**Kick-off: ten-zone lead-free hot-air reflow oven**

Contract electronics assemblers are asking us for an oven that solders boards populated on both faces. Plan for 200 a year, at a works cost of no more than 25,000 euro.

**Work**
- 150 boards an hour, each 250 mm long with 50 mm gaps, and at least 4 minutes in the heat.
- Boards 80 to 400 mm wide, with parts up to 25 mm tall on either face and 5 mm free along two edges. Some boards have no free edges and must run without a conversion.
- Up to 15 kg of boards inside at once.
- Every zone adjustable to 270 °C, and ready within 30 minutes of a cold start.
- Boards leave below 70 °C.

**Site**
- Space: 6.5 m long, 1.9 m deep, 2.1 m high, including whatever opens or sticks out, hoses aside. Mass up to 2,500 kg; it is rolled into place.
- Supply: 380 V, three phases with neutral, fused at 160 A.
- Extraction: two DN 200 hoses, 600 m³/h each.
- SMEMA line: handover 900 to 965 mm above the floor, front rail fixed, ready signals exchanged with both neighbours.

**Care and safety**
- Flux is wiped out weekly. The tunnel must open at least 250 mm along the operator's side.
- Blowers and heaters must be replaceable without dismantling the tunnel.
- Outside panels stay below 50 °C. Electrical equipment to IEC 60204-1.
- A mains failure must not leave boards in the heat.

**Our means**
We have cutting, punching, folding, welding, coating and general machining, plus electrical assembly. Regular suppliers cover castings, forgings, extrusions, mouldings, rubber, plating, heat treatment, circuit boards and catalogue drives.

**Design reasoning**

**What the brief asks in numbers**

1. **Heated length.** 150 boards at 300 mm pitch need 750 mm/min. Four minutes at that speed is 3.0 m. I take ten zones at 394 mm, so 3,940 mm. That allows 985 mm/min, or 197 boards an hour. The entry and the cooling section bring the body to 5,800 mm.

2. **Design temperature.** I size all heat growth for 300 °C, to leave margin above 270 °C.

**Twenty separate air loops**

3. **One blower and heater per zone, above and below.** A shared blower would mix the air of zones that need different temperatures. In each module, tunnel air is drawn in beside a 500 mm box in a 600 mm liner, over the heater and into a 150 mm wheel. Vanes and a slotted plate then spread it behind the nozzles. Each plate has 192 holes of 6 mm, spanning 440 mm. They cover a 400 mm board but for the 10 mm next to the fixed rail. At an estimated 5 m³/min, still to be tested, the jets leave at 0.083 m³/s ÷ 0.00543 m² = 15 m/s.

4. **Heaters of 4 kW.** Twenty heaters put seven on the fullest phase: 7 × 18.2 A = 127 A, and about 140 A with the drives. Heaters of 5 kW would take 159 A before any motor runs, which the 160 A fuse rules out.

5. **Nozzle plates in 3 mm aluminium 5052.** At 22 an oven, that is 4,400 a year, punched on the turret. Between aluminium and the stainless box, a corner screw hole moves 276 mm × 6.5 × 10⁻⁶ × 280 K = 0.5 mm. The M5 screws therefore pass through 6.6 mm holes.

**A tunnel that opens for wiping**

6. **The upper half lifts with the hood.** In a fixed tunnel, the middle would lie almost 2 m from either end, out of reach. Four lifting columns would need four drives in step. A rear hinge line needs four plain pins and two actuators, which suits the cost aim.

7. **Opening of 20°.** The clear height between the chamber fronts is then 320 mm; 250 mm would need about 15.5°. The actuators extend 394 of their 400 mm. With the hood and upper chamber estimated at 720 kg, each pushes 720 × 9.81 × 0.59 ÷ 1.145 ÷ 2 = 1,820 N, against a 4,000 N rating. Their screws lock themselves. People wipe under it weekly, so a locking prop at each end must also hold the open hood.

8. **Chambers free to grow.** Each zone has its own 392 mm liner of 1 mm stainless 304, tied to the casing only by its blower and heater sleeves. It grows 392 × 17.3 × 10⁻⁶ × 280 = 1.9 mm into a 2 mm lapped gap. Eight shoulder screws hang the upper chamber. One pair locates it, and the others slide in slots.

9. **50 mm of ceramic fibre board.** At an assumed 0.07 W/mK, 230 K drives 320 W/m² through it. That puts the casing about 30 K above the air in its bay. The doors and hood skins stand further out.

**Two ways to carry a board**

10. **Pin chains over a mesh belt.** A mesh alone would press on the parts underneath; chains alone can't hold a board without free edges. The pins reach 4.5 mm under each edge, and the mesh runs 29.75 mm below the board, where it also catches one that drops.

11. **One gearmotor for both.** A chain sprocket moves 17 × 9.525 = 161.9 mm a turn and a mesh drum 12 × 13.5 = 162.0 mm, so a 1:1 drive keeps them in step. The motor's 20 N m gives 770 N at the 25.9 mm pitch radius. Chains, mesh and 200 N of boards weigh about 400 N, so friction of 0.4 takes 160 N.

12. **Rear rail moved at five stations.** A rail held only at its ends, 5.5 m apart, would sag about 66 times as much as over the longest gap here, 1.93 m. Five Tr16 × 4 screws move it, joined by a 12 mm line shaft. Even the motor's full 3 N m along 5.56 m would twist that shaft 6°, or 0.07 mm of rail travel.

13. **Rails that slide.** They are aluminium 6063, fixed at the exit. The heated 3,940 mm grows 3,940 × 23.4 × 10⁻⁶ × 280 = 26 mm, and the entry end has 32 mm. Four lengths an oven make 2,240 m a year, enough for an extrusion die. The section includes the chain slots and the hangers' T-slot.

**Cooling, fumes and frame**

14. **Cooling.** Two forced-air modules and four exit fans work in the last 1,290 mm, which a board passes in 103 s at 750 mm/min. A filter and a collar at each end take the hoses. At 600 m³/h the air in a collar moves at 5.5 m/s.

15. **Frame.** It is welded from S235 tube. Rear posts and hinges stand between zones, so the heaters draw out to the rear. Eight castors of 700 kg carry it into place; any four hold 2,800 kg. It then stands on eight levelling feet. Shim packs of 0 to 6 mm align the conveyor heads with the welded frame.

**How it is made**

- Skins, liners and boxes: laser cut and folded, since 200 ovens a year don't pay for press tools.
- Outer skins, chamber casings and frame: painted mild steel. Process air meets mainly bare stainless, the aluminium plates and rails, and bronze hangers and nuts.
- Frame and hood tubes: sawn, welded and powder coated.
- Mesh drums: cut from a toothed extrusion, then turned.
- Shafts, screws and bronze nuts: turned, with flats milled where needed.
- Bought: motors, wheels, heaters, chains, mesh, actuators, gearboxes, castors and switchgear.

**Order of assembly**

1. Weld and coat the base; fit castors and feet.
2. Fit and wire the electrical plates.
3. Build the lower chamber round its insulation and lower it in.
4. Fit return rollers, pans and support rods, then both conveyor heads, the mesh, rails, chains and drives.
5. Weld the hood, hang the upper chamber in it, hoist it on, and pin hinges and actuators.
6. Fit the console, panels, lids and doors; test earthing and interlocks.

**Check against the brief**

- Output and time in heat: met, 197 boards an hour at 4 minutes.
- Width: met, 60 to 460 mm.
- Part height: met, 28.6 mm above a 1.6 mm board (under the sensors) and 29.75 mm below.
- Free edge: met, but with nothing to spare: 4.5 mm used, and 5.0 mm where a board touches the chain's plates. The chains must be ordered with no plus tolerance on the pins. Boards without free edges: met only with hand loading. They run on the mesh without a conversion, but it ends 182 mm inside the body, so they must be laid on and taken off by hand. Any parts underneath rest on the mesh. Whether the buyer agrees to both is still to be asked. Covers must keep those hands out of the drum and chain wheels; how they clear the moving rail has to be worked out.
- 15 kg of boards: the drive is sufficient; rail sag over the 1.93 m gap is to be tested.
- 270 °C, 30-minute start and 70 °C exit: to be tested.
- Space: met, 5,808 mm long over the cable entries, 1,655 mm deep with the hood open, 1,880 mm high at the signal light. Depth while a heater is changed: to be tested, as it must be tilted out.
- Mass: met, 2,100 kg.
- Supply: met, 140 A.
- Hoses: met for size, two 198 mm collars. The suction that the filters need at 600 m³/h is to be tested.
- SMEMA: handover height met at 930 mm, front rail fixed. Ready signals met: without them a neighbour could push a board at a stopped conveyor, so a 14-way socket on the front deck at each end is wired to the controller. It faces up, as a plug in the end face would stand in the gap to the next machine.
- Opening: met, 320 mm. Safe wiping under the open hood: **missed**, as the actuators alone hold it. Where the props bear and how they lock has to be worked out. Weekly wiping of the lower nozzle plates: **missed**, as the mesh lies over them and leaves no room for a hand. Its splice wire must give way to a joint that opens by hand, so that the mesh can be drawn off; the time this takes is to be tested.
- Replacement: not yet shown for the heaters, which come out to the rear but must tilt to stay within 1.9 m. Met for the upper blowers, which lift out with their wheels through 160 mm bores once the lids are off. To be tested for the lower blowers: the returning mesh and the rear cable channel leave them little room. A blower is 278 mm long, with 285 mm between its seat and the mesh. Its way out has to be worked out in the model, and the channel moved if there is none.
- Panels below 50 °C: to be tested.
- IEC 60204-1: to be tested. There is a lockable main switch, a stop button at each front corner and separate over-temperature limiters.
- Mains failure: to be tested. A 1,000 VA backup supply drives the conveyor; 5.8 m takes 2.9 minutes at 2,000 mm/min. How up to 19 boards are taken off if the next machine stands still too has to be worked out.
- Cost: not costed. Folded sheet, stainless mainly where it is hot, catalogue drives and the hinged hood serve it. Parts and hours must be priced against the 25,000 euro before release.

Trade-offs, with what stays open:

- The heaters are 610 mm long. Drawn straight out, they would take the depth to about 2,135 mm, beyond the site's 1.9 m, so they must be tilted on the way. The tip leaves the casing 388 mm behind the oven's middle, and the keyboard tray stands 850 mm in front of it: 850 + 388 + 610 = 1,848 mm. Whether all twenty then tilt out past the rear rail, beam and cables within 1.9 m is still to be tried in the model.
- The collars move about 240 mm with the hood, so the hoses need slack.
- Hot screws and bars open the gauge by up to 2.4 mm at 460 mm, which can leave 4.5 − 0.5 − 2.4 = 1.6 mm of pin under one edge. How much narrower the rails must be set for it has to be worked out before release.
- Rails heated over their whole length would outgrow their 32 mm, so their ends must stay cool. Long heat also softens 6063, so the rails' creep over the 1.93 m gap must be calculated before the die is ordered.
- Silicone seals and curtains are wear parts near 270 °C.
- Taking out a lower nozzle plate means opening the mesh. With the mesh in place, only 20 mm is left between plate and support rods for wiping.

The model below still lacks the hood props, the covers and the mesh joint that opens by hand. I won't release it for building until all three are in, and the heaters are shown to tilt out and the lower blowers to come out.

design.py (build123d, millimetres) builds the pieces and their assembly, and ends with product, the parts list, where each made piece names the folder of its shop programs. Its other words: bodies: what moves as one, the first standing still; joins: how the copies of a body hold; joints: a tree, each at 0 in the pose drawn; stops: copies that meet at the end of a range; loops: pins that close a linkage; couples: gears, screws, belts and cables; order: each copy with the way it comes from, and how far; show: about six seconds of the product at work; carries: the load of its use; yearly: how many are made in a year; spec: the ratings, loads, sizes and flows of such a product; drives: what moves each axis; tools: tool points with their payload; harnesses: wires and cables with their ends, holds and runs, cut to length. Part 1 of 6:

FILE: design.py
"""Ten-zone lead-free hot-air reflow oven. x runs from the front to the rear, y from the exit to the entry, z up from the floor."""
import cmath
import math
from collections import namedtuple
from contextlib import contextmanager
from functools import partial
from itertools import accumulate, pairwise

from build123d import *

BOTH, ENDS = (-1, 1), ("Exit", "Entry")
X, Y, Z = Vector(1, 0, 0), Vector(0, 1, 0), Vector(0, 0, 1)


def row(count, pitch, middle=0):
    return [middle + pitch * (k - (count - 1) / 2) for k in range(count)]


def span(length, middle=0):
    return middle - length / 2, middle + length / 2


def grid(across, along, middle=(0, 0)):
    return [(u, v) for u in span(across, middle[0]) for v in span(along, middle[1])]


def polar(radius, angle, middle=(0, 0)):
    return middle[0] + radius * math.cos(math.radians(angle)), middle[1] + radius * math.sin(math.radians(angle))


def bolt_circle(d, count, middle=(0, 0), start=90):
    return [polar(d / 2, start + 360 * k / count, middle) for k in range(count)]


# ---------------------------------------------------------------- sizes: stock and holes
SKIN, DECK_T, RIB_T, SEAT_T = 1.5, 2, 3, 8
HOOD_R, LONG_R = 4, 6  # inside radii: of the hood's skins, and of what is folded on the long brake
TUBE, DEEP_TUBE, WALL, LIGHT_WALL = 40, 60, 3, 2
CLEAR = {3: 3.2, 4: 4.5, 5: 5.5, 6: 6.6, 8: 9}
PILOT, TAPPING_CLEAR = 3.3, 4.8  # for ST4.2 tapping screws
LEAD_IN, PLAY, GRIP = 0.5, 0.05, 0.03  # chamfer; off a running shaft; on a pressed one
SWITCH_HOLE = 22.3  # IEC 60947-5-1
SHIM = 3  # nominal; each pack is made up from 0 to 6 to suit the welded frame

# ---------------------------------------------------------------- sizes: base
LENGTH, DEPTH, HEIGHT = 5800, 1350, 1470
END, SIDE = LENGTH / 2, DEPTH / 2
FRAME_L = LENGTH - 2 * DECK_T
DECK_Z, MID_X, NOTCH_W, NOTCH_Z = 955, 35, 772, 820  # the tunnel's middle lies MID_X behind the machine's
NOTCH_XS = span(NOTCH_W, MID_X)
CHAMFER = ((-SIDE, 875), (-585, DECK_Z))
DOOR_XS, DOOR_TOPS, DOOR_Z, DOOR_T = (-655, 665), (826, 893), 130, 20  # front, rear
DOOR_PITCH, SEAM = 1160, 2
DOOR_YS = row(5, DOOR_PITCH)
PULL, PULL_CUP, DOOR_PULLS, PULL_DROP = (112, 42), (100, 32), 812, 110
LOCK_D, LOCK_HOLE, LOCK_DROP, KEEPER = 19, 20, 46, (6, 60, 25)
TONGUE, SILL_NOTCH, DOOR_TILT = (800, 10), (810, 4), 6  # each door hooks behind its sill
FRAME_XS = (DOOR_XS[0] + DOOR_T, DOOR_XS[1] - DOOR_T)
FRAME_MID = sum(FRAME_XS) / 2
BASE_W, BASE_H, BASE_Z = 60, 80, 125
BASE_TOP, FLOOR_Z = BASE_Z + BASE_H, BASE_Z + 5
CROSS_L = FRAME_XS[1] - FRAME_XS[0] - 2 * BASE_W
CORNER_Y, TURN_Y = (FRAME_L - TUBE) / 2, 2407
POST_X, POST_TOP = (NOTCH_W + TUBE) / 2, DECK_Z - DECK_T - TUBE
FOOT_YS, FOOT_SPREAD, FOOT_PLATE_T, FOOT_THREAD = (-2700, -1380, 1380, 2700), 160, 15, 16
PANEL_CORNER_X, PANEL_SCREW_ZS = -555, (240, 790)
VENT_XS, VENT_ZS, VENT, VENT_PITCH, VENT_SLOTS = row(3, 305, FRAME_MID), (275, 353), (68, 5), 10, 21
INLET, INLET_HOLE, INLET_AT = (122, 76), (112, 64), (-516, 253)
REST_YS, REST, REST_X = (-2475, -1385, -355, 970, 2430), (40, 300), -560

# ---------------------------------------------------------------- sizes: hood
HOOD_L, COWL_L, HOOD_Z = 4800, 330, 975
HOOD_FRONT = ((-575, HOOD_Z), (-575, 1165), (-265, HEIGHT))
COWL_FRONT = ((-545, HOOD_Z), (-545, 1190), (-250, HEIGHT))
HOOD_REAR = ((600, HEIGHT), (SIDE, 1378), (SIDE, HOOD_Z))
BEAM_L = HOOD_L - 2 * RIB_T
PANEL_PITCH = BEAM_L / 4
PANEL_YS, RIB_YS, PANEL_SCREWS = row(4, PANEL_PITCH), row(3, PANEL_PITCH), 900
LID_XS, REBATE, LEDGE, LID_PULLS, LID_PULL_X = (-150, 520), 20, 38, 930, -60
PURLIN_TOP, PURLIN_XS = HEIGHT - REBATE - SKIN, (LID_XS[0] + TUBE / 2, LID_XS[1] - TUBE / 2)
SKIRT, SKIRT_X, RIB_INSET = 25, -557.5, 5
RIB_Z, FRONT_BEAM_Z, REAR_BEAM_Z = HOOD_Z + SKIN + SKIRT, 1030, 1085  # the upper heaters draw out under the rear beam
REAR_BEAM_X = SIDE - SKIN - DEEP_TUBE / 2
MOUTH_TOP, HOOD_VENT_ZS = 1000, (1222, 1300)
COLLAR_D, COLLAR_X, COLLAR_TOP = 198, 205, 1525  # takes a DN 200 hose
EXHAUST_W, EXHAUST_ZS, FILTER, FILTER_RIM, FILTER_LEDGE, FILTER_Z = 660, (1145, 1300), (584, 322, 20), 15, 50, 1170
FLUX_TRAY, FLUX_TRAY_DROP, FLUX_TRAY_SCREWS, CLINCH_HOLE = (570, 320, 20), 108, 610, 6.4
TRAY, TRAY_Z, FAN, FAN_T, FAN_HOLES, FAN_HOLE_D = (640, 165, 55), 1070, 120, 38, 105, 4.4
FAN_XS, FAN_SCREWS = row(4, 155), [(s * FAN_HOLES / 2, s * FAN_HOLES / 2) for s in BOTH]
BRACKET, BRACKET_PIVOT, BRACKET_ARC, BRACKET_SCREWS = (50, 85, 66), 28, 30, (30, 44)
HINGE_X, OPENING = 625, 20
GUARD_ZS, GUARD_RETURN = (930, HOOD_Z - 4), 60
CLEVIS_T, CLEVIS_W, CLEVIS_TOP, CLEVIS_R, CLEVIS_FOOT, PIN_H = 30, 50, 50, 12, 12, 35
PIN_D, EYE_W, HINGE_BUSH_D, CLIP_GROOVE = 16, 20, 20, (12, 1.35)  # DIN 6799, size 12
HINGE_FLOAT = 4  # thrust washers fill it at one hinge, which locates the hood; the other eyes find their place on their pins
CLEVIS_GAP = EYE_W + 2 * HINGE_FLOAT + 0.5
HINGE_Z, LIFT_X, LIFT_ZS, LIFT_FORCE = DECK_Z + PIN_H, -520, (BASE_TOP + PIN_H, FRONT_BEAM_Z - PIN_H), 4000
LIFT_OPENING, LIFT_LEAN = (104, 70), 18

# ---------------------------------------------------------------- sizes: chambers, z from the liner's floor toward the board
ZONES, ZONE_PITCH, TUB_Y, TUB_ZS = 10, 394, 360, (735, 1135)  # lower, upper
TUB_L, ZONE_YS = ZONES * ZONE_PITCH, row(ZONES, ZONE_PITCH)
LINER_W, LINER_T, WOOL, CASING_T, LOWER_RIM, UPPER_RIM = 600, 1, 50, 2, 258, 130
LAGGING = LINER_T + WOOL + CASING_T
TUB_HALF, SLAB_X = LINER_W / 2 + LAGGING, LINER_W / 2 + LINER_T + WOOL / 2
SLAB_L, SLAB_ZONES, SLAB_ZS, SLAB_HOLE = TUB_L / 2, row(ZONES // 2, ZONE_PITCH), (LONG_R - LINER_T - WOOL, UPPER_RIM - LINER_T - LONG_R), 20
BEARER_YS = [TUB_Y - TUB_L / 2 + 3 * ZONE_PITCH * k for k in range(4)]
POST_YS, LIFT_YS, HINGE_YS = [-TURN_Y, *BEARER_YS, TURN_Y], (BEARER_YS[0], BEARER_YS[-1]), BEARER_YS  # between zones, clear of the heaters' way out
CROSS_YS = [-CORNER_Y, *POST_YS, CORNER_Y]
PAD_X, PAD, GROWTH_SLOT, KEY_HOLE = 270, (40, 60), (16, 6.6), 20
ROOF_RIB, ROOF_RIB_YS, ROOF_Z = (690, 25, 20), row(ZONES - 1, 400, TUB_Y), TUB_ZS[1] + LAGGING
HUNG_YS = [ROOF_RIB_YS[k] for k in (3, 0, 5, 8)]  # the first pair of screws locates the upper chamber, the others slide in slots
HANG_D, HANG_L, HANG_WASHER, HANG_SLOT = 10, 45, (28, 4), (19, 11)  # ISO 7379 and DIN 6340
BEARER_TOP, CARRIER_Z = TUB_ZS[0] - LAGGING - SEAT_T, ROOF_Z + ROOF_RIB[2] + HANG_L - HANG_WASHER[1] - TUBE
LINER_GAP, LINER_LAP = 2, 18  # a zone's liner grows 1.9 at 300 C
BOX_W, BOX_L, BOX_H, BOX_T, BOX_WALL, BOX_WINDOW = 500, 350, 132, 1, 2, (456, 314)
DUCT_W, DUCT_ZS, EYE_D, VANES = 140, (60, 102), 120, 180
BLOWER_BORE, BLOWER_SEAT, BLOWER_FLANGE, BLOWER_SCREWS = 160, 230, 5, bolt_circle(180, 3)
WHEEL_D, WHEEL_ZS, WHEEL_SCREW_Z = 150, (16, 57), 10
PROBE_AT, PROBE_HOLE, PROBE_THREAD = (100, 100), 5, 8
HEATER_PORT, HEATER_Z, HEATER_SCREWS, TIP_ROOM = (132, 34), 81, 150, (14, 8)
BLOWER_HOLE, *HEATER_HOLE = (size + 2 * LINER_T + 0.2 for size in (BLOWER_BORE, *HEATER_PORT))  # round the sleeves
NOZZLE_T, NOZZLE_D, NOZZLE_GRID, NOZZLE_PITCH, NOZZLE_SCREWS = 3, 6, (16, 12), (28, 26), (476, 280)
NOZZLES = [(x + NOZZLE_PITCH[0] * (k % 2 / 2 - 0.25), y) for k, y in enumerate(row(NOZZLE_GRID[1], NOZZLE_PITCH[1])) for x in row(NOZZLE_GRID[0], NOZZLE_PITCH[0])]
MOUTH_W, SEAL, SEAL_X = 580, (24, 14), 335
COVER_H, CURTAIN_T, CURTAIN_ZS, CURTAIN_SCREWS = 180, 2, (55, 138), [(x, 68) for x in row(2, 440)]
COVER_Z = COVER_H / 2 - LAGGING
COOLING_YS, COOLER_MOUTH, COOLER_SCREWS, COOLER_AXIS = (-1850, -2210), (90, 80), (124, 80), (-45, 115)
TUNNEL_W, TUNNEL_YS, TUNNEL_Z = 812, (-BEAM_L / 2, -1666), 960
TUNNEL_Y = sum(TUNNEL_YS) / 2

# ---------------------------------------------------------------- sizes: conveyor; places in a head are (distance from the machine's middle, z)
WIDTHS, WIDTH = (60, 460), 150  # of the board: its range, and as set
OVERRUN, STOP_COLLAR = 3, (36, 15)  # past each end of that range to a stop; the limit sensors trip halfway
WIDTH_RANGE = [width + s * OVERRUN - WIDTH for s, width in zip(BOTH, WIDTHS)]
EDGE_XS = (MID_X - WIDTHS[1] / 2, MID_X - WIDTHS[1] / 2 + WIDTH)  # SMEMA: the front rail is fixed
CHAIN_Z, RETURN_DROP, CHAIN_X, PIN_REACH, CARRY_PIN = 928, 14, 6.5, 4.5, 3.5  # each chain returns in its own rail
CHAIN_PITCH, ROLLER_D, LINK_H, CHAIN_GAP, CHAIN_W, TOOTH_W, TOOTH_TIP = 9.525, 5.08, 9, 4.78, 12, 4, 2  # ANSI 35
PIN_TEETH, DRIVE_TEETH = 17, 15
PIN_R, DRIVE_R = (CHAIN_PITCH / 2 / math.sin(math.pi / teeth) for teeth in (PIN_TEETH, DRIVE_TEETH))
MESH_Z, MESH_W, MESH_T, ROD_D, ROD_XS = 900, 460, 4, 6, row(4, 114)
MESH_SPACES, MESH_SPACE, STRAND_W, CROSS_WIRE, MESH_PITCH = 8, 57, 4, 1.8, 13.5
ROD_BEND, ROD_HOOK, ROD_HOOK_V, ROD_NOSE, ROD_NOSE_SLOPE, ROD_NOSE_Y = 12, 40, 16, 25, 20, 2605
ROD_Z = MESH_Z - MESH_T - ROD_D
DRUM_D, DRUM_L, DRUM_HUB, DRUM_TEETH, DRUM_SCREWS, SHAFT_D = 48, 500, (36, 16), 12, span(484), 20
DRUM_TIP_D, DRUM_TOOTH, DRUM_GROOVE, DRUM_GROOVE_D = 55, (9, 6), 8, 47  # a tooth's width at root and tip
DRUM_AT, SCREW_AT, BAR_AT, HEX_AT = (2690, MESH_Z - MESH_T - DRUM_D / 2), (2780, 880), (2850, 870), (2850, 815)
GUIDE_D, GUIDE_RIB = 30, 33.5
GUIDE_R = (GUIDE_D + LINK_H) / 2
GUIDE_ATS, STAY_AT, MOTOR_AT = ((2857, CHAIN_Z - GUIDE_R), (2806, CHAIN_Z - RETURN_DROP - GUIDE_R)), (2770, 838), (2800, 656)
SIDE_T, SIDE_YS, SIDE_ZS = 12, (2640, 2896), (770, DECK_Z)
SIDE_SCREWS = [(y, POST_TOP + TUBE / 2) for y in (2660, 2765, 2875)]
HEAD_W = NOTCH_W - 2 * SHIM
HEAD_HALF, HEAD_XS = HEAD_W / 2 - SIDE_T, span(HEAD_W, MID_X)
JOURNAL, BEARING_SEAT, BEARING_W, FLAT = 12, 28, 8, 1  # bearing 6001
RING_SEAT = JOURNAL + 0.014  # m5
HOUSING_D, HOUSING_T, HOUSING_BOSS, HOUSING_H, HOUSING_SPIGOT, HOUSING_BORE, HOUSING_SCREWS = 64, 10, 38, 18, 30, 22, bolt_circle(50, 2)
SHOULDER, STUB, DRIVE_END, DRIVE_X = HEAD_HALF - HOUSING_H, 368, 430, 408
HEX_AF, SCREW_D, LEAD, BAR_D, BAR_SPIGOT, BAR_THREAD, BAR_THREAD_L = 16, 16, 4, 20, 14, 8, 20  # Tr16 x 4
BAR_END = HEAD_HALF + SIDE_T - 0.5
PLATE_T, PLATE_YS, PLATE_ZS, BUSH_BORE, NUT_BORE, HUB_BORE = 10, (2738, 2885), (785, 945), 28, 24, 32
BUSH_L, BUSH_LIP, NUT_L, NUT_FLANGE, NUT_SCREWS, HUB_D, HUB_AF = 36, 4, 20, (62, 28, 6), 44, 28, HEX_AF + 0.2  # the hubs slide on bright-drawn bar
RAIL_L, RAIL_W, RAIL_ZS, RAIL_GROWTH, SPLICE = 2805, 36, (-23, 14), 32, (6, 140, 16)  # two lengths make a rail
CHAIN_SLOT, WHEEL_ROOM = (13.5, 10.5), 55
RAIL_HOLES, RAIL_SCREW_Z, OILER = (55, 20), 916, 25  # from a length's end
RAIL_SCREWS, SPLICE_YS = [(RAIL_L - y, RAIL_SCREW_Z) for y in RAIL_HOLES], [s * y for y in RAIL_HOLES for s in BOTH]
CLIP_SEAT, HUB_L = RAIL_W + PLATE_T - CHAIN_X + 0.2, 60
STAY_D, STAY_L, STAY_THREAD_L = 16, HEAD_HALF - WIDTHS[1] / 2 - RAIL_W - PLATE_T, 14
SLOT_X, T_NECK, T_HEAD = 25, (8, 4), (14, 4)  # the hangers' foot: width, height
STATION_YS, STATION_Z, STATION_OFF, STATION_HOLE, LIFTING_THREAD = row(3, 3 * ZONE_PITCH), 970, 20, 19, 10
STATION_HOLES, STATION_FACE = [y + s * STATION_OFF for y in STATION_YS for s in BOTH], TUB_HALF + SEAT_T  # each station has a lead screw and a bar
HANGER_BAR_D, HANGER_BORE, HANGER, HANGER_TOP = 16, 22, (40, 70), 16
HANGER_FOOT = CHAIN_Z + RAIL_ZS[1] - STATION_Z - T_NECK[1] - T_HEAD[1]
HANGER_SHOULDER = HANGER_FOOT + T_HEAD[1] + T_NECK[1] + 1
LINE_X, LINE_L, LUG_Y = 498, 5670, -1810
GEARBOX, GEARBOX_HUB, GEARBOX_FLANGE, GEARBOX_SCREWS, HUB_SCREW = 66, 47, 98, [(s * 22, s * 41) for s in BOTH], 40
COUPLING, COUPLING_GAP, COUPLING_X = (33, 40), 12, (HEAD_XS[1] + LINE_X - GEARBOX / 2) / 2
GEARBOX_YS = (-SCREW_AT[0], *(TUB_Y + y - STATION_OFF for y in STATION_YS), SCREW_AT[0])
SPROCKET_HUB, SPROCKET_SCREW, BUSH_FLANGE, THRUST_T, END_FLOAT = 14, 9, (20, 2), 1.2, 0.1
WIDTH_CHAIN_X = MID_X + STATION_FACE + BUSH_FLANGE[1] + END_FLOAT + SPROCKET_HUB
WIDTH_MOTOR_SCREWS, MOTOR_SCREWS, MOTOR_PLATE_SCREWS = (76, 40), (74, 74), [(y, 783) for y in span(50, MOTOR_AT[0] - 10)]
RETURN_D, RETURN_L, RETURN_Z, ROLLER_FLANGE, BELT_PLAY = 50, 520, 360, (70, 4), 5
TENSIONER_ARM, TENSIONER_H = 150, 56
MESH_PIVOT, MESH_SLOPE, CHAIN_PIVOT, CHAIN_SLOPE = (-TURN_Y, RETURN_Z), 160, (2860, 680), 156  # cold and new; each arm swings on by 20 degrees
MESH_TAKE_UP, CHAIN_TAKE_UP = polar(TENSIONER_ARM, MESH_SLOPE, MESH_PIVOT), polar(TENSIONER_ARM, CHAIN_SLOPE, CHAIN_PIVOT)
PAN_Z, PAN_TOP, PAN_YS, PAN_INSET = 860, 948, ((-2630, -1670), (2390, 2630)), 60
BRIDGE_YS = (-2600, -2100, 2580)
ROD_HOOK_Y = BRIDGE_YS[0] - ROD_HOOK_V
SENSOR_Y, SENSOR_D, SENSOR_Z, SENSOR_BRIDGE_TOP, SENSOR_CORD_X = 2520, 12, 960, 980, -430
SENSOR_XS = [-200, WIDTHS[0] - (WIDTHS[1] + OVERRUN) / 2, (WIDTHS[1] + OVERRUN) / 2 + RAIL_W]  # board; the rear rail's leading edge at its two limits
SENSOR_SLOT = (22, SENSOR_D + 0.5)

# ---------------------------------------------------------------- sizes: console and electrics
CONSOLE_AT, CONSOLE_POST, CONSOLE_Z, CORD_HOLE, CORD_Z = (FRAME_XS[0] + TUBE / 2, 2560), 50, 1080, 32, 900
CONSOLE_SCREWS, KEY_TRAY, KEY_TRAY_AT = grid(50, 76, (-15, 0)), (290, 410, 18), (-90, 50)
MONITOR, MONITOR_Z, MONITOR_BACK, VESA = (510, 302), 1386, 43, 75  # VESA MIS-D 75
SWITCH_Y, SWITCH_PLATE, SWITCH_PITCH, BUTTON_AT = 2745, (220, 70), 48, (2824, 794)
STOP_X, STOP_Y, TOWER_AT, TOWER_TOP, LENS = -490, 2820, (HINGE_X, 2830), 1880, (50, 55)
INTERLOCK_Y, INTERLOCK_SCREWS = 1300, 56
LINE_SOCKET_AT, LINE_SOCKET, LINE_SOCKET_HOLE, LINE_SOCKET_SCREWS = (-418, 2868), 34, 28, 25  # it faces up, clear of the gap to the next machine
SHELF_XS, SHELF_Z, COMPUTER_Y, BACKUP_Y, CASE_SCREWS = (-570, -250), BASE_TOP - 5, 2530, 2740, 280
PANEL_X, PANEL_ZS, PANEL_FIXING_ZS = MID_X - POST_X - TUBE / 2 - DECK_T, (224, 826), (325, 725)
WAY_ZS, ROW_ZS, WAY, WAY_L, RISER_L, WAY_SCREWS = (270, 525, 780), (397, 652), (80, 60), 1110, 140, 0.7
CROSS_Y = BEARER_YS[1] + (TUBE + WAY[0]) / 2
WAY_YS = (CROSS_Y - (WAY[0] + WAY_L) / 2, CROSS_Y + (WAY[0] + WAY_L) / 2, CROSS_Y + (WAY[0] + 3 * WAY_L) / 2 + SEAM)
RISER_ZS = (390, 652)
DIN_W, DIN_L, DIN_TOP, DIN_FEET, DIN_YS, TERMINAL_H, SHOULDER_H = 35, 1040, 60, row(3, 500), [y - 20 for y in WAY_YS], 25, 43  # IEC 60715, 35 x 7.5
CHANNEL, TRUNK_X, CHANNEL_YS, CHANNEL_ZS = (130, 50), 540, (-1630, 2850), (470, 1130)  # in the base, in the hood
CHANNEL_X = NOTCH_XS[1] + TUBE + CHANNEL[0] / 2
END_CHANNEL, END_CHANNEL_L, END_CHANNEL_Z = (62, 80), 815, 482
LOOP_YS, LACING_Z, LACING_L = (-110, -230, -730, -850), 975, 176  # the hood's cables rise, are tied, twist along the hinge, are tied and rise
LANES = {"thermocouples": -23, "earth": -14, "entry heaters": -4, "exit heaters": 16, "fans": 27, "blowers": 32}  # in the ducts and channels
LOOP_LANES, TIE_BRIDGE = dict(zip(LANES, (-67, -54, -16, 20, 44, 55))), 4  # at the hinge, to both sides of the line shaft
PCB, PCB_HOLES, PCB_H, BANK, BANK_US, INLET_V = (160, 100, 1.6), (148, 88), 20, 7, row(3, 38, 4), 20
BUSBAR_Y, BUSBAR_H, BUSBAR_PIN = DIN_YS[1] - 241, 34, (4, 10)
BREAKER_YS = row(2 * ZONES, 18, BUSBAR_Y)
RELAY_YS = [y for y in row(2 * ZONES + 2, 47, DIN_YS[1] + 3.5) if abs(y - DOOR_PITCH / 2) > TUBE]  # none stands behind the front post
SUPPLY_D, SUPPLY_SLACK, CLAMP, CLAMP_H, CLAMP_Z, SWITCHED_X = 42, 260, (76, 26), 48, 450, 500
MAIN_SWITCH, MAIN_SWITCH_AT, ESCUTCHEON, MAIN_SWITCH_SCREWS = (130, 120, 80), (568, -2680, 620), 70, [(u, 0) for u in span(146)]
SWITCH_STAND = (190, 75, 495)
CABINET_FANS, PLATE_STUDS = [(-505, y) for y in span(480, DIN_YS[1])], [(-1500, 590), (355, 590)]

# ---------------------------------------------------------------- materials and the list of pieces
S235, DC01, GALVANISED, C45 = "mild steel S235", "steel DC01", "galvanised steel DX51D", "steel C45"
STAINLESS, FREE_STAINLESS, BRONZE, FIBRE = "stainless steel 304", "stainless steel 303", "bronze CuSn12", "ceramic fibre board"
EXTRUDED, DIE_CAST = "aluminium 6063-T6", "aluminium A380"
PAINT, BLACKENED, BRIGHT, ZINC, BLACK, GREY = "#dcdbd3 paint", "blackened steel", "stainless steel", "zinc steel", "black plastic", "light grey plastic"
PIECES, SHAPES = {}, {}


def listed(make, entry):
    name = make.__name__.removeprefix("make_").replace("_", " ").capitalize()
    PIECES[name], SHAPES[name] = entry, make
    return make


def made(material, finish, **more):
    return lambda make: listed(make, {"folder": make.__name__.removeprefix("make_"), "material": material, "finish": finish, **more})


def bought(what, material, finish, grams, **more):
    return lambda make: listed(make, {"bought": what, "material": material, "finish": finish, "grams": grams, **more})


def standard(what):
    return lambda make: listed(make, {"bought": what})


def point(axis, level, at):
    """The point at that level on an axis; at: its other two coordinates, in the order x, y, z."""
    k = "xyz".index(axis)
    return [*at[:k], level, *at[k:]]


def threads(d, pitch, axis, levels, places=((0, 0),), male=False):
    return [{"male": male, "d": d, "pitch": pitch, "from": point(axis, levels[0], at), "to": point(axis, levels[1], at)} for at in places]


# ---------------------------------------------------------------- sketches
def discs(d, places=((0, 0),), bore=0):
    with BuildSketch(mode=Mode.PRIVATE) as sketch:
        with Locations(*places):
            Circle(d / 2)
            if bore:
                Circle(bore / 2, mode=Mode.SUBTRACT)
    return sketch.sketch


def panes(w, h, places=((0, 0),), r=0):
    with BuildSketch(mode=Mode.PRIVATE) as sketch:
        with Locations(*places):
            RectangleRounded(w, h, r) if r else Rectangle(w, h)
    return sketch.sketch


def field(us, vs, r=0):
    return panes(abs(us[1] - us[0]), abs(vs[1] - vs[0]), [(sum(us) / 2, sum(vs) / 2)], r)


def slots(length, w, places, angle=0):
    with BuildSketch(mode=Mode.PRIVATE) as sketch:
        with Locations(*places):
            SlotOverall(length, w, rotation=angle)
    return sketch.sketch


def hexagon(across_flats):
    with BuildSketch(mode=Mode.PRIVATE) as sketch:
        RegularPolygon(across_flats / 2, 6, major_radius=False)
    return sketch.sketch


def spokes(count, radius, length, w, angle=0):
    with BuildSketch(mode=Mode.PRIVATE) as sketch:
        with PolarLocations(radius, count):
            Rectangle(length, w, rotation=angle)
    return sketch.sketch


def outline(*corners):
    """A polygon; a corner's third number is its radius."""
    with BuildSketch(mode=Mode.PRIVATE) as sketch:
        with BuildLine():
            Polyline(*(corner[:2] for corner in corners), close=True)
        make_face()
        for u, v, radius in (corner for corner in corners if len(corner) == 3):
            fillet(sketch.vertices().sort_by_distance((u, v, 0))[0], radius)
    return sketch.sketch


def folded(t, *corners, r=None):
    """The section of a bent sheet that lies to the right of these corners; the inside radius is r, or one thickness."""
    face, r = [complex(*corner) for corner in corners], r or t
    ways = [(b - a) / abs(b - a) for a, b in pairwise(face)]
    near, far = [], []
    for p, before, after in zip(face, ways[:1] + ways, ways + ways[-1:]):
        turn = after / before
        q = p - 1j * t * (before + after) / (1 + turn.real)
        radii = ((), ()) if before == after else ((r,), (r + t,)) if turn.imag > 0 else ((r + t,), (r,))
        near.append((p.real, p.imag, *radii[0]))
        far.append((q.real, q.imag, *radii[1]))
    return outline(*near, *reversed(far))


def trough(t, w, levels, r=None):
    """A U of that outside width, from its floor up to its edges."""
    return folded(t, (w / 2, levels[1]), (w / 2, levels[0]), (-w / 2, levels[0]), (-w / 2, levels[1]), r=r)


def tangents(wheels, out=0):
    """The straight runs of a belt that goes anticlockwise round wheels (u, v, radius); a wheel outside the loop has a negative radius."""
    runs = []
    for (*a, ra), (*b, rb) in pairwise([*wheels, wheels[0]]):
        a, b = complex(*a), complex(*b)
        outward = -1j * (b - a) / complex(math.sqrt(abs(b - a) ** 2 - (rb - ra) ** 2), rb - ra)
        runs.append((a + outward * (ra + out), b + outward * (rb + out)))
    return runs


def belt(wheels, t):
    with BuildSketch(mode=Mode.PRIVATE) as sketch:
        for out, mode in ((t / 2, Mode.ADD), (-t / 2, Mode.SUBTRACT)):
            runs = [[Vector(p.real, p.imag) for p in run] for run in tangents(wheels, out)]
            with BuildLine():
                for (a, b), (c, _) in pairwise([*runs, runs[0]]):
                    Line(a, b)
                    TangentArc(b, c, tangent=(b - a).normalized())
            make_face(mode=mode)
    return sketch.sketch


def loop_length(wheels):
    runs = [b - a for a, b in tangents(wheels)]
    wraps = [math.copysign(1, r) * cmath.phase(after / before) % math.tau * abs(r) for before, after, (*_, r) in zip(runs[-1:] + runs, runs, wheels)]
    return sum(map(abs, runs)) + sum(wraps)


def link_count(wheels):
    """An endless chain has an even number; the wheels stand so that it has a little slack."""
    return 2 * round(loop_length(wheels) / CHAIN_PITCH / 2)


def chain_joints(run, clear):
    """The joints of a chain along one run, so far clear of each of its ends."""
    a, b = run
    count = int((abs(b - a) - sum(clear)) / CHAIN_PITCH) + 1
    return [(p.real, p.imag) for p in (a + (b - a) / abs(b - a) * (clear[0] + k * CHAIN_PITCH) for k in range(count))]


def seated_joints(wheels, k, teeth, start):
    """The joints of a chain that lie in the teeth of its wheel k, which has a gap at the angle start."""
    (*middle, r), runs = wheels[k], tangents(wheels)
    on, off = (p - complex(*middle) for p in (runs[k - 1][1], runs[k][0]))
    return [at for at in bolt_circle(2 * r, teeth, middle, start) if cmath.phase((complex(*at) - complex(*middle)) / on) % math.tau < cmath.phase(off / on) % math.tau]


def tooth_flank(pitch_r):
    """The radius of a roller's seat, and the foot and tip of the flank beside it."""
    seat = ROLLER_D / 2 + 0.1
    foot = polar(seat, 115, (pitch_r, 0))
    return seat, foot, polar(6, 25, foot)


def toothed(teeth, pitch_r):
    seat, foot, tip = tooth_flank(pitch_r)
    with BuildSketch(mode=Mode.PRIVATE) as gap:
        with BuildLine():
            flanks = Polyline(foot, tip, (tip[0], -tip[1]), (foot[0], -foot[1]))
            ThreePointArc(flanks @ 1, (pitch_r - seat, 0), flanks @ 0)
        make_face()
    with BuildSketch(mode=Mode.PRIVATE) as sketch:
        Circle(round(pitch_r + TOOTH_TIP))
        with PolarLocations(0, teeth):
            add(gap.sketch, mode=Mode.SUBTRACT)
    return sketch.sketch


# ---------------------------------------------------------------- features of the part that is being built
def pad(axis, levels, sketch, mode=Mode.ADD):
    """Extrudes a sketch between two levels on an axis; the sketch lies in the other two axes, in the order x, y, z."""
    plane, way = {"x": (Plane.YZ, X), "y": (Plane.XZ, Y), "z": (Plane.XY, Z)}[axis]
    extrude(Pos(way * min(levels)) * plane.location * sketch, abs(levels[1] - levels[0]), dir=way, mode=mode)


cut = partial(pad, mode=Mode.SUBTRACT)


def turn(*corners, mode=Mode.ADD):
    """Revolves corners (diameter, z) about z."""
    revolve(Plane.XZ * outline(*((d / 2, z) for d, z in corners)), Axis.Z, mode=mode)


def steps(start, *lands, bore=0):
    """A stepped round along z with both ends chamfered; each land is (diameter, where it ends)."""
    levels = [start, *(z for _, z in lands)]
    (first, _), *between, (last, end) = [(d, z) for (d, _), pair in zip(lands, pairwise(levels)) for z in pair]
    turn((bore, start), (first - 2 * LEAD_IN, start), (first, start + LEAD_IN), *between, (last, end - LEAD_IN), (last - 2 * LEAD_IN, end), (bore, end))


def flat(d, levels):
    """A set screw's flat on a shaft along z."""
    cut("z", levels, field(span(d), (-d, FLAT - d / 2)))


def tube(axis, levels, w=TUBE, h=TUBE, wall=WALL):
    pad(axis, levels, panes(w, h, r=wall + 2))
    cut(axis, levels, panes(w - 2 * wall, h - 2 * wall, r=2))


def tray(w, length, h, t):
    """A sheet on z = 0 with four flanges folded up, and relieved corners."""
    relief = 4 * t + 1
    pad("y", span(length - relief), trough(t, w, (0, h)))
    pad("x", span(w - relief), trough(t, length, (0, h)))


def closed_tray(w, length, h, t):
    """A tray whose flanges lap at the corners, where they are welded."""
    tray(w, length, h, t)
    walls = (2 * t + 0.5, h)
    for s in BOTH:
        pad("y", (s * (length / 2 - t), s * length / 2), field(span(w), walls))
        pad("x", (s * (w / 2 - t), s * w / 2), field(span(length - 2 * t - 0.4), walls))


# ---------------------------------------------------------------- base frame
@made(S235, PAINT)
def make_base_rail():
    with BuildPart() as rail:
        tube("y", span(FRAME_L), BASE_W, BASE_H)
        cut("z", (-BASE_H, 0), discs(KEY_HOLE, [(0, y + math.copysign(FOOT_SPREAD / 2, y)) for y in FOOT_YS]))
    return rail.part


@made(S235, PAINT)
def make_cross_member():
    with BuildPart() as member:
        tube("x", span(CROSS_L), TUBE, BASE_H)
        cut("z", (-BASE_H, 0), discs(6))  # vent
    return member.part


@made(S235, PAINT)
def make_inner_post():
    with BuildPart() as post:
        tube("z", (0, POST_TOP - BASE_TOP))
        axle_at = [(0, RETURN_Z - BASE_TOP)]
        cut("x", (0, TUBE), discs(CLEAR[8], axle_at))
        cut("x", (-TUBE, 0), discs(KEY_HOLE, axle_at))
        cut("x", (-TUBE, 0), discs(5, [(y, z - BASE_TOP) for y in span(TUBE / 2) for z in PANEL_FIXING_ZS]))
    return post.part


def outer_post(top):
    with BuildPart() as post:
        tube("z", (0, top - BASE_TOP))
        cut("y", (-TUBE, 0), discs(5, [(0, z - BASE_TOP) for z in PANEL_SCREW_ZS]))
    return post.part


@made(S235, PAINT)
def make_front_post():
    return outer_post(DOOR_TOPS[0])


@made(S235, PAINT)
def make_rear_post():
    return outer_post(DOOR_TOPS[1])


@made(S235, PAINT)
def make_bearer():
    with BuildPart() as bearer:
        tube("x", span(NOTCH_W))
        pads = [(s * PAD_X, 0) for s in BOTH]
        cut("z", (0, TUBE), slots(*GROWTH_SLOT, pads, 90))
        cut("z", (-TUBE, 0), discs(KEY_HOLE, pads))
    return bearer.part


def pan_screws(ys):
    return [(y, POST_TOP + TUBE / 2) for y in (ys[0] + PAN_INSET, ys[1] - PAN_INSET)]


@made(S235, PAINT)
def make_deck_rail():
    with BuildPart() as rail:
        tube("y", span(FRAME_L))
        cut("x", (0, TUBE), discs(6, [(s * y, 0) for y, _ in SIDE_SCREWS for s in BOTH]))
        cut("x", (0, TUBE), discs(5, sorted({(s * y, 0) for ys in PAN_YS for y, _ in pan_screws(ys) for s in BOTH})))
        cut("z", (0, TUBE), discs(5, [(0, s * SENSOR_Y) for s in BOTH]))
    return rail.part


@made(S235, PAINT)
def make_front_top_rail():
    with BuildPart() as rail:
        tube("y", span(FRAME_L))
    return rail.part


@made(S235, PAINT)
def make_rear_top_rail():
    with BuildPart() as rail:
        tube("y", span(FRAME_L), TUBE, DEEP_TUBE)
        cut("z", (0, DEEP_TUBE), discs(22, [(0, TOWER_AT[1])]))  # M22 x 1 for the tower light
        cut("z", (-DEEP_TUBE, 0), discs(14, [(0, TOWER_AT[1])]))
    return rail.part


@made(S235, PAINT)
def make_sill_bar():
    with BuildPart() as bar:
        pad("y", span(FRAME_L), panes(DOOR_T, DOOR_Z - BASE_Z))
        cut("z", span(DOOR_T), panes(DOOR_T, SILL_NOTCH[0], [(DOOR_T - SILL_NOTCH[1], y) for y in DOOR_YS], r=SILL_NOTCH[1]))
    return bar.part


@made(S235, PAINT)
def make_lock_keeper():
    with BuildPart() as keeper:
        Box(*KEEPER)
    return keeper.part


@made(S235, PAINT, threads=threads(FOOT_THREAD, 2, "z", (0, FOOT_PLATE_T), [(0, y) for y in span(FOOT_SPREAD)]))
def make_foot_plate():
    with BuildPart() as plate:
        pad("z", (0, FOOT_PLATE_T), panes(BASE_W - 10, FOOT_SPREAD + BASE_W, r=8))
        cut("z", (0, FOOT_PLATE_T), discs(FOOT_THREAD, [(0, y) for y in span(FOOT_SPREAD)]))
    return plate.part


def fan_grilles(places):
    cut("z", (0, SKIN), slots(54, 7, [(u, v) for x, y in places for u in row(8, 12, x) for v in span(60, y)], 90))
    cut("z", (0, SKIN), discs(CLEAR[5], [(x + u, y + v) for x, y in places for u, v in FAN_SCREWS]))


def floor_pan(bay, fans=()):
    with BuildPart() as pan:
        start, end = CROSS_YS[bay:bay + 2]
        pad("y", span(end - start - TUBE), trough(SKIN, CROSS_L, (0, 30)))
        if fans:
            fan_grilles([(x - FRAME_MID, y - (start + end) / 2) for x, y in fans])
        else:
            cut("z", (0, SKIN), slots(100, 8, [(x, y) for x in span(CROSS_L - 200) for y in row(12, 24)]))
    return pan.part


@made(DC01, PAINT)
def make_end_floor():
    return floor_pan(0)


@made(DC01, PAINT)
def make_middle_floor():
    return floor_pan(1)


@made(DC01, PAINT)
def make_long_floor():
    return floor_pan(2)


@made(DC01, PAINT)
def make_fan_floor():
    """Its fans blow room air up through the relays' heat sinks; it leaves by the rear doors and the end panels."""
    return floor_pan(3, CABINET_FANS)


@bought("levelling foot M16 x 100, base 80, 15 kN", S235, BLACKENED, 520, threads=threads(FOOT_THREAD, 2, "z", (50, 150), male=True))
def make_levelling_foot():
    with BuildPart() as foot:
        turn((0, 0), (80, 0), (80, 10), (32, 38), (FOOT_THREAD, 38), (FOOT_THREAD, 150), (0, 150))
        pad("z", (38, 50), hexagon(22))
    return foot.part


CASTOR = "heavy-duty swivel castor, cast polyamide wheel 80 x 45 on ball bearings, stem M16, 700 kg"  # any four carry the oven
CASTOR_AXLE, CASTOR_WHEEL, CASTOR_PIN = (24, -66), (80, 45), 15


@bought(CASTOR, S235, BLACKENED, 1150, threads=threads(FOOT_THREAD, 2, "z", (0, 14), male=True))
def make_castor_fork():
    """The swivel head bears on the foot plate, so the stem isn't bent."""
    with BuildPart() as fork:
        cheek = CASTOR_WHEEL[1] / 2 + 1
        steps(-22, (76, 0), (FOOT_THREAD, 14))
        for s in BOTH:
            pad("x", (s * cheek, s * (cheek + 6)), outline((-22, -22), (8, -82, 8), (42, -82, 8), (22, -22)))
        pad("x", span(2 * cheek + 18), discs(CASTOR_PIN, [CASTOR_AXLE]))
    return fork.part


@bought(CASTOR, "PA6 cast", BLACK, 330)
def make_castor_wheel():
    with BuildPart() as wheel:
        d, w = CASTOR_WHEEL
        pad("x", span(w), discs(d, [CASTOR_AXLE]))
        fillet(wheel.edges().filter_by(GeomType.CIRCLE), 4)
        cut("x", span(w), discs(CASTOR_PIN, [CASTOR_AXLE]))
    return wheel.part


# ---------------------------------------------------------------- decks, end panels and doors; skins are drawn in the machine's cross-section
SLOPE = Vector(CHAMFER[1][0] - CHAMFER[0][0], 0, CHAMFER[1][1] - CHAMFER[0][1])
SWITCH_FACE = Plane(Vector(CHAMFER[0][0], SWITCH_Y, CHAMFER[0][1]) + SLOPE / 2, x_dir=-Y, z_dir=SLOPE.cross(Y))
SWITCHES = [(u, 0) for u in row(4, SWITCH_PITCH)]
LIP_ZS, DECK_R = [top + SEAM for top in DOOR_TOPS], LONG_R + DECK_T
END_SCREWS = [(x - s * TUBE / 2, z) for s, x in zip(BOTH, FRAME_XS) for z in PANEL_SCREW_ZS]


def front_deck(end):
    with BuildPart() as deck:
        pad("y", (0, end * FRAME_L / 2), folded(DECK_T, (FRAME_XS[0], LIP_ZS[0]), (-SIDE, LIP_ZS[0]), *CHAMFER, (NOTCH_XS[0], DECK_Z), r=LONG_R))
        top = (CHAMFER[0][1], DECK_Z)
        cut("z", top, panes(*LIFT_OPENING, [(LIFT_X + LIFT_LEAN, y) for y in LIFT_YS], r=10))
        cut("z", top, discs(CLEAR[5], [(MID_X - POST_X, s * SENSOR_Y) for s in BOTH]))
        cut("z", top, discs(KEY_HOLE, [(SENSOR_CORD_X, s * SENSOR_Y) for s in BOTH] + [(LIFT_X, INTERLOCK_Y)]))
        cut("z", top, discs(SWITCH_HOLE, [(STOP_X, s * STOP_Y) for s in BOTH]))
        sockets = [(LINE_SOCKET_AT[0], s * LINE_SOCKET_AT[1]) for s in BOTH]
        cut("z", top, discs(LINE_SOCKET_HOLE, sockets))
        cut("z", top, discs(3, [hole for at in sockets for hole in grid(LINE_SOCKET_SCREWS, LINE_SOCKET_SCREWS, at)]))
        cut("z", top, discs(5, [(LIFT_X, y) for y in span(INTERLOCK_SCREWS, INTERLOCK_Y)]))
        with BuildSketch(SWITCH_FACE):
            add(discs(SWITCH_HOLE, SWITCHES))
            stretch = SLOPE.length / SLOPE.X
            with Locations((SWITCH_Y - CONSOLE_AT[1], (CONSOLE_AT[0] - SWITCH_FACE.origin.X) * stretch - 1)):
                Rectangle(CONSOLE_POST + 1, math.ceil(CONSOLE_POST * stretch + DECK_T + 1))
        extrude(amount=-DECK_T, mode=Mode.SUBTRACT)
    return deck.part


def rear_deck(end):
    with BuildPart() as deck:
        pad("y", (0, end * FRAME_L / 2), folded(DECK_T, (NOTCH_XS[1], DECK_Z), (SIDE, DECK_Z), (SIDE, LIP_ZS[1]), (FRAME_XS[1], LIP_ZS[1]), r=LONG_R))
        top = (DECK_Z - DECK_T, DECK_Z)
        cut("z", top, discs(CLEAR[5], [(MID_X + POST_X, s * SENSOR_Y) for s in BOTH]))
        cut("z", top, discs(SWITCH_HOLE, [TOWER_AT]))
        cut("z", top, field((NOTCH_XS[1] + TUBE, FRAME_XS[1] - TUBE), span(90, LOOP_YS[0] - 15), r=15))
    return deck.part


@made(DC01, PAINT)
def make_exit_front_deck():
    return front_deck(-1)


@made(DC01, PAINT)
def make_entry_front_deck():
    return front_deck(1)


@made(DC01, PAINT)
def make_exit_rear_deck():
    return rear_deck(-1)


@made(DC01, PAINT)
def make_entry_rear_deck():
    return rear_deck(1)


@made(DC01, PAINT)
def make_hinge_guard():
    """The hood's rear edge swings down inside it, so that no finger gets between that edge and the deck."""
    with BuildPart() as guard:
        y, x = HOOD_L / 2 + COWL_L + SEAM, SIDE - GUARD_RETURN
        pad("z", (DECK_Z, GUARD_ZS[1]), folded(DECK_T, (x, -y), (SIDE, -y), (SIDE, y), (x, y)))
        pad("x", (SIDE, SIDE + DECK_T), field(span(2 * y - 20), GUARD_ZS))
    return guard.part


@made(DC01, PAINT)
def make_front_deck_cap():
    with BuildPart() as cap:
        rim = [(*corner, DECK_R) for corner in ((-SIDE, LIP_ZS[0]), *CHAMFER)]
        seam = [(NOTCH_XS[0], LIP_ZS[1]), (PANEL_CORNER_X, LIP_ZS[1]), (FRAME_XS[0] + SEAM, LIP_ZS[0])]
        pad("y", span(DECK_T), outline(*rim, (NOTCH_XS[0], DECK_Z), *seam))
    return cap.part


@made(DC01, PAINT)
def make_rear_deck_cap():
    with BuildPart() as cap:
        pad("y", span(DECK_T), outline((NOTCH_XS[1], DECK_Z), (SIDE, DECK_Z, DECK_R), (SIDE, LIP_ZS[1], DECK_R), (NOTCH_XS[1], LIP_ZS[1])))
    return cap.part


@made(DC01, PAINT)
def make_end_panel():
    with BuildPart() as panel:
        sheet, front, rear = span(DECK_T), FRAME_XS[0] + SEAM, DOOR_XS[1]
        pad("y", sheet, outline((front, BASE_Z, 2), (front, DOOR_TOPS[0]), (PANEL_CORNER_X, DOOR_TOPS[1]), (rear, DOOR_TOPS[1], 2), (rear, BASE_Z, 2)))
        cut("y", sheet, field(NOTCH_XS, (NOTCH_Z, DECK_Z), r=3))
        cut("y", sheet, slots(*VENT, [(x, z) for middle in VENT_XS for x in row(VENT_SLOTS, VENT_PITCH, middle) for z in VENT_ZS], 90))
        cut("y", sheet, panes(*INLET_HOLE, [INLET_AT]))
        cut("y", sheet, discs(CLEAR[5], END_SCREWS))
    return panel.part


def door(top, vents=(), opening=None):
    """Its face lies on z = 0, with the middle of its top edge at the origin. The deck's lip keeps its tongue behind the sill until it is unlocked and tilted out."""
    h = top - DOOR_Z
    with BuildPart() as blank:
        tray(DOOR_PITCH - 2 * SEAM, h, DOOR_T, SKIN)
    with BuildPart() as leaf:
        with Locations((0, -h / 2)):
            add(blank.part)
        root, front = DOOR_T - SILL_NOTCH[1] - 2, DOOR_T - SILL_NOTCH[1] + SKIN
        cut("y", (-h, SKIN - h), field(span(TONGUE[0] + 4), (root, DOOR_T)))
        pad("x", span(TONGUE[0]), folded(SKIN, (-h, root), (-h, front), (-h - TONGUE[1], front)))
        cut("z", (0, SKIN), panes(*PULL_CUP, [(u, -PULL_DROP) for u in span(DOOR_PULLS)]))
        cut("z", (0, SKIN), discs(LOCK_HOLE, [(0, -LOCK_DROP)]))
        if vents:
            cut("z", (0, SKIN), slots(*VENT, vents, 90))
        if opening:
            cut("z", (0, SKIN), opening)
    return leaf.part


@made(DC01, PAINT)
def make_front_door():
    return door(DOOR_TOPS[0])


@made(DC01, PAINT)
def make_console_door():
    return door(DOOR_TOPS[0], opening=discs(CORD_HOLE, [(BUTTON_AT[0] - DOOR_YS[-1], BUTTON_AT[1] - DOOR_TOPS[0])]))


DOOR_VENTS = [(u, -2 * PULL_DROP) for u in row(2 * VENT_SLOTS, 1.5 * VENT_PITCH)]


@made(DC01, PAINT)
def make_rear_door():
    return door(DOOR_TOPS[1], DOOR_VENTS)


@made(DC01, PAINT)
def make_switch_door():
    """The main switch's handle stands through it."""
    _, y, z = MAIN_SWITCH_AT
    return door(DOOR_TOPS[1], DOOR_VENTS, panes(ESCUTCHEON + 8, ESCUTCHEON + 8, [(DOOR_YS[0] - y, z - DOOR_TOPS[1])], r=6))


def barbs(w, length, t):
    """Two ramps that catch behind a sheet of that thickness on z = 0."""
    for s in BOTH:
        pad("x", span(length), outline((s * (w / 2 - 1), t), (s * (w / 2 + 0.5), t), (s * (w / 2 - 1), t + 6)))


@bought("snap-in recessed pull 112 x 42", "ABS", BLACK, 22)
def make_pull():
    with BuildPart() as pull:
        pad("z", (-2, 0), panes(*PULL, r=4))
        pad("z", (0, 16), panes(PULL_CUP[0] - 0.2, PULL_CUP[1] - 0.2, r=2))
        barbs(PULL_CUP[1], 40, SKIN)
        cut("z", (-2, 14.5), panes(PULL_CUP[0] - 3, PULL_CUP[1] - 3, r=2))
    return pull.part


LOCK = "quarter-turn key lock M19 with a knurled neck, grip 25"


@bought(LOCK, "zinc", "chrome", 45, threads=threads(LOCK_D, 1, "z", (-4, 0), male=True))
def make_lock_body():
    """Its knurled neck bites into the door, so that the key cannot turn it."""
    with BuildPart() as body:
        steps(-4, (LOCK_D, 0), (LOCK_HOLE + 2 * GRIP, SKIN), (26, 5), (LOCK_D, DOOR_T + KEEPER[0]), bore=12.1)
    return body.part


@bought(LOCK, S235, BLACKENED, 30)
def make_lock_cam():
    with BuildPart() as cam:
        grip = DOOR_T + KEEPER[0] + 0.1
        pad("z", (-4, grip), discs(12))
        pad("z", (grip, grip + 3), field(span(18), (-10, 38), r=6))
        cut("z", (-4, 4), panes(1.5, 8))
    return cam.part


@bought("lock bezel nut M19 x 1", "zinc", "chrome", 6, threads=threads(LOCK_D, 1, "z", (-4, 0)))
def make_lock_nut():
    with BuildPart() as nut:
        turn((LOCK_D, 0), (26, 0), (26, -2), (23, -4), (LOCK_D, -4))
    return nut.part


@bought("snap-in cable entry frame 122 x 76, three ways", "PA6", BLACK, 45)
def make_cable_entry():
    with BuildPart() as frame:
        pad("z", (-4, 0), panes(*INLET, r=6))
        pad("z", (0, 12), panes(INLET_HOLE[0] - 0.2, INLET_HOLE[1] - 0.2, r=2))
        barbs(INLET_HOLE[1], 60, DECK_T)
        ways = [(u, 0) for u in row(3, 36)]
        cut("z", (-4, 10), panes(34, 58, ways, r=2))
        cut("z", (-4, 12), discs(46, ways[1:2]))
        cut("z", (10, 12), discs(8, ways[::2]))
    return frame.part


# ---------------------------------------------------------------- hood
@made(S235, PAINT)
def make_front_beam():
    with BuildPart() as beam:
        tube("y", span(BEAM_L), TUBE, DEEP_TUBE)
        cut("z", (-DEEP_TUBE, 0), discs(6, [(0, PANEL_YS[1])]))  # vent
    return beam.part


PANEL_SCREW_YS = [y for middle in PANEL_YS for y in span(PANEL_SCREWS, middle)]


@made(S235, PAINT)
def make_rear_beam():
    with BuildPart() as beam:
        tube("y", span(BEAM_L), DEEP_TUBE, DEEP_TUBE)
        cut("x", (0, DEEP_TUBE), discs(5, [(y, 0) for y in PANEL_SCREW_YS]))
    return beam.part


@made(S235, PAINT)
def make_purlin():
    with BuildPart() as purlin:
        tube("y", span(BEAM_L), wall=LIGHT_WALL)
        cut("z", (0, TUBE), discs(5, [(0, y) for y in PANEL_SCREW_YS]))
    return purlin.part


@made(S235, PAINT)
def make_skirt_tube():
    with BuildPart() as skirt:
        tube("y", span(BEAM_L), SKIRT, SKIRT, LIGHT_WALL)
        cut("z", (0, SKIRT), discs(6, [(0, PANEL_YS[1])]))  # vent
    return skirt.part


@made(S235, PAINT)
def make_chamber_carrier():
    with BuildPart() as carrier:
        tube("y", span(BEAM_L))
        cut("z", span(TUBE), discs(HANG_SLOT[1], [(0, HUNG_YS[0])]))
        cut("z", span(TUBE), slots(*HANG_SLOT, [(0, y) for y in HUNG_YS[1:]], 90))
    return carrier.part

def rib_plate(t):
    sheet, front, rear = span(t), HOOD_FRONT[0][0] + RIB_INSET, SIDE - RIB_INSET
    beam = (REAR_BEAM_X - DEEP_TUBE / 2, REAR_BEAM_Z + DEEP_TUBE)
    pad("y", sheet, outline((front, RIB_Z), (front, HOOD_FRONT[1][1] - RIB_INSET), (HOOD_FRONT[2][0] - RIB_INSET, PURLIN_TOP),
                            (HOOD_REAR[0][0], PURLIN_TOP), (rear, HOOD_REAR[1][1] - RIB_INSET), (rear, beam[1]), beam, (beam[0], RIB_Z)))
    cut("y", sheet, panes(TUBE, TUBE, [(MID_X + s * PAD_X, CARRIER_Z + TUBE / 2) for s in BOTH] + [(x, PURLIN_TOP - TUBE / 2) for x in PURLIN_XS]))
    cut("y", sheet, field(span(TUBE, LIFT_X), (HOOD_Z, FRONT_BEAM_Z + DEEP_TUBE)))


@made(S235, PAINT)
def make_hood_rib():
    with BuildPart() as rib:
        sheet = span(RIB_T)
        rib_plate(RIB_T)
        cut("y", sheet, field(span(2 * (TUB_HALF + 32), MID_X), (HOOD_Z, CARRIER_Z)))
        cut("y", sheet, field(span(CHANNEL[0] + 10, CHANNEL_X), (CHANNEL_ZS[1], CHANNEL_ZS[1] + 2 * CHANNEL[1]), r=4))
        cut("y", sheet, panes(240, 90, [(x, 1335) for x in span(320, sum(LID_XS) / 2 - 50)], r=30))  # the motors' cooling air passes here
    return rib.part


@made(DC01, PAINT)
def make_hood_bulkhead():
    """It parts the cooling blowers, which draw room air through the rear panel, from the warm bay over the chamber."""
    with BuildPart() as wall:
        sheet = span(SKIN)
        rib_plate(SKIN)
        pad("y", sheet, field((LIFT_X + TUBE / 2, HOOD_REAR[0][0]), (TUNNEL_Z, RIB_Z)))
        cut("y", sheet, field(span(LINER_W, MID_X), (PAN_Z, TUB_ZS[1] - COVER_Z - CURTAIN_ZS[0] + 10), r=4))
        cut("y", sheet, field(span(CHANNEL[0] + 2, CHANNEL_X), (CHANNEL_ZS[1], CHANNEL_ZS[1] + CHANNEL[1] + 4), r=2))
    return wall.part


def end_plate(front, t):
    pad("y", span(t), outline(front[0], *((*corner, HOOD_R + SKIN) for corner in (*front[1:], *HOOD_REAR[:2])), HOOD_REAR[2]))
    cut("y", span(t), field(NOTCH_XS, (DECK_Z, MOUTH_TOP), r=3))


@made(S235, PAINT)
def make_hood_end_rib():
    with BuildPart() as rib:
        end_plate(HOOD_FRONT, RIB_T)
        cut("y", span(RIB_T), panes(70, 36, [(TRUNK_X, CHANNEL_ZS[1] + 20)], r=8))
    return rib.part


@made(DC01, PAINT)
def make_hood_front_panel():
    with BuildPart() as panel:
        x, z = LID_XS[0], HEIGHT - REBATE
        pad("y", span(PANEL_PITCH - 1), folded(SKIN, (SKIRT_X + SKIRT / 2, HOOD_Z), *HOOD_FRONT, (x, HEIGHT), (x, z), (x + LEDGE, z), r=HOOD_R))
    return panel.part
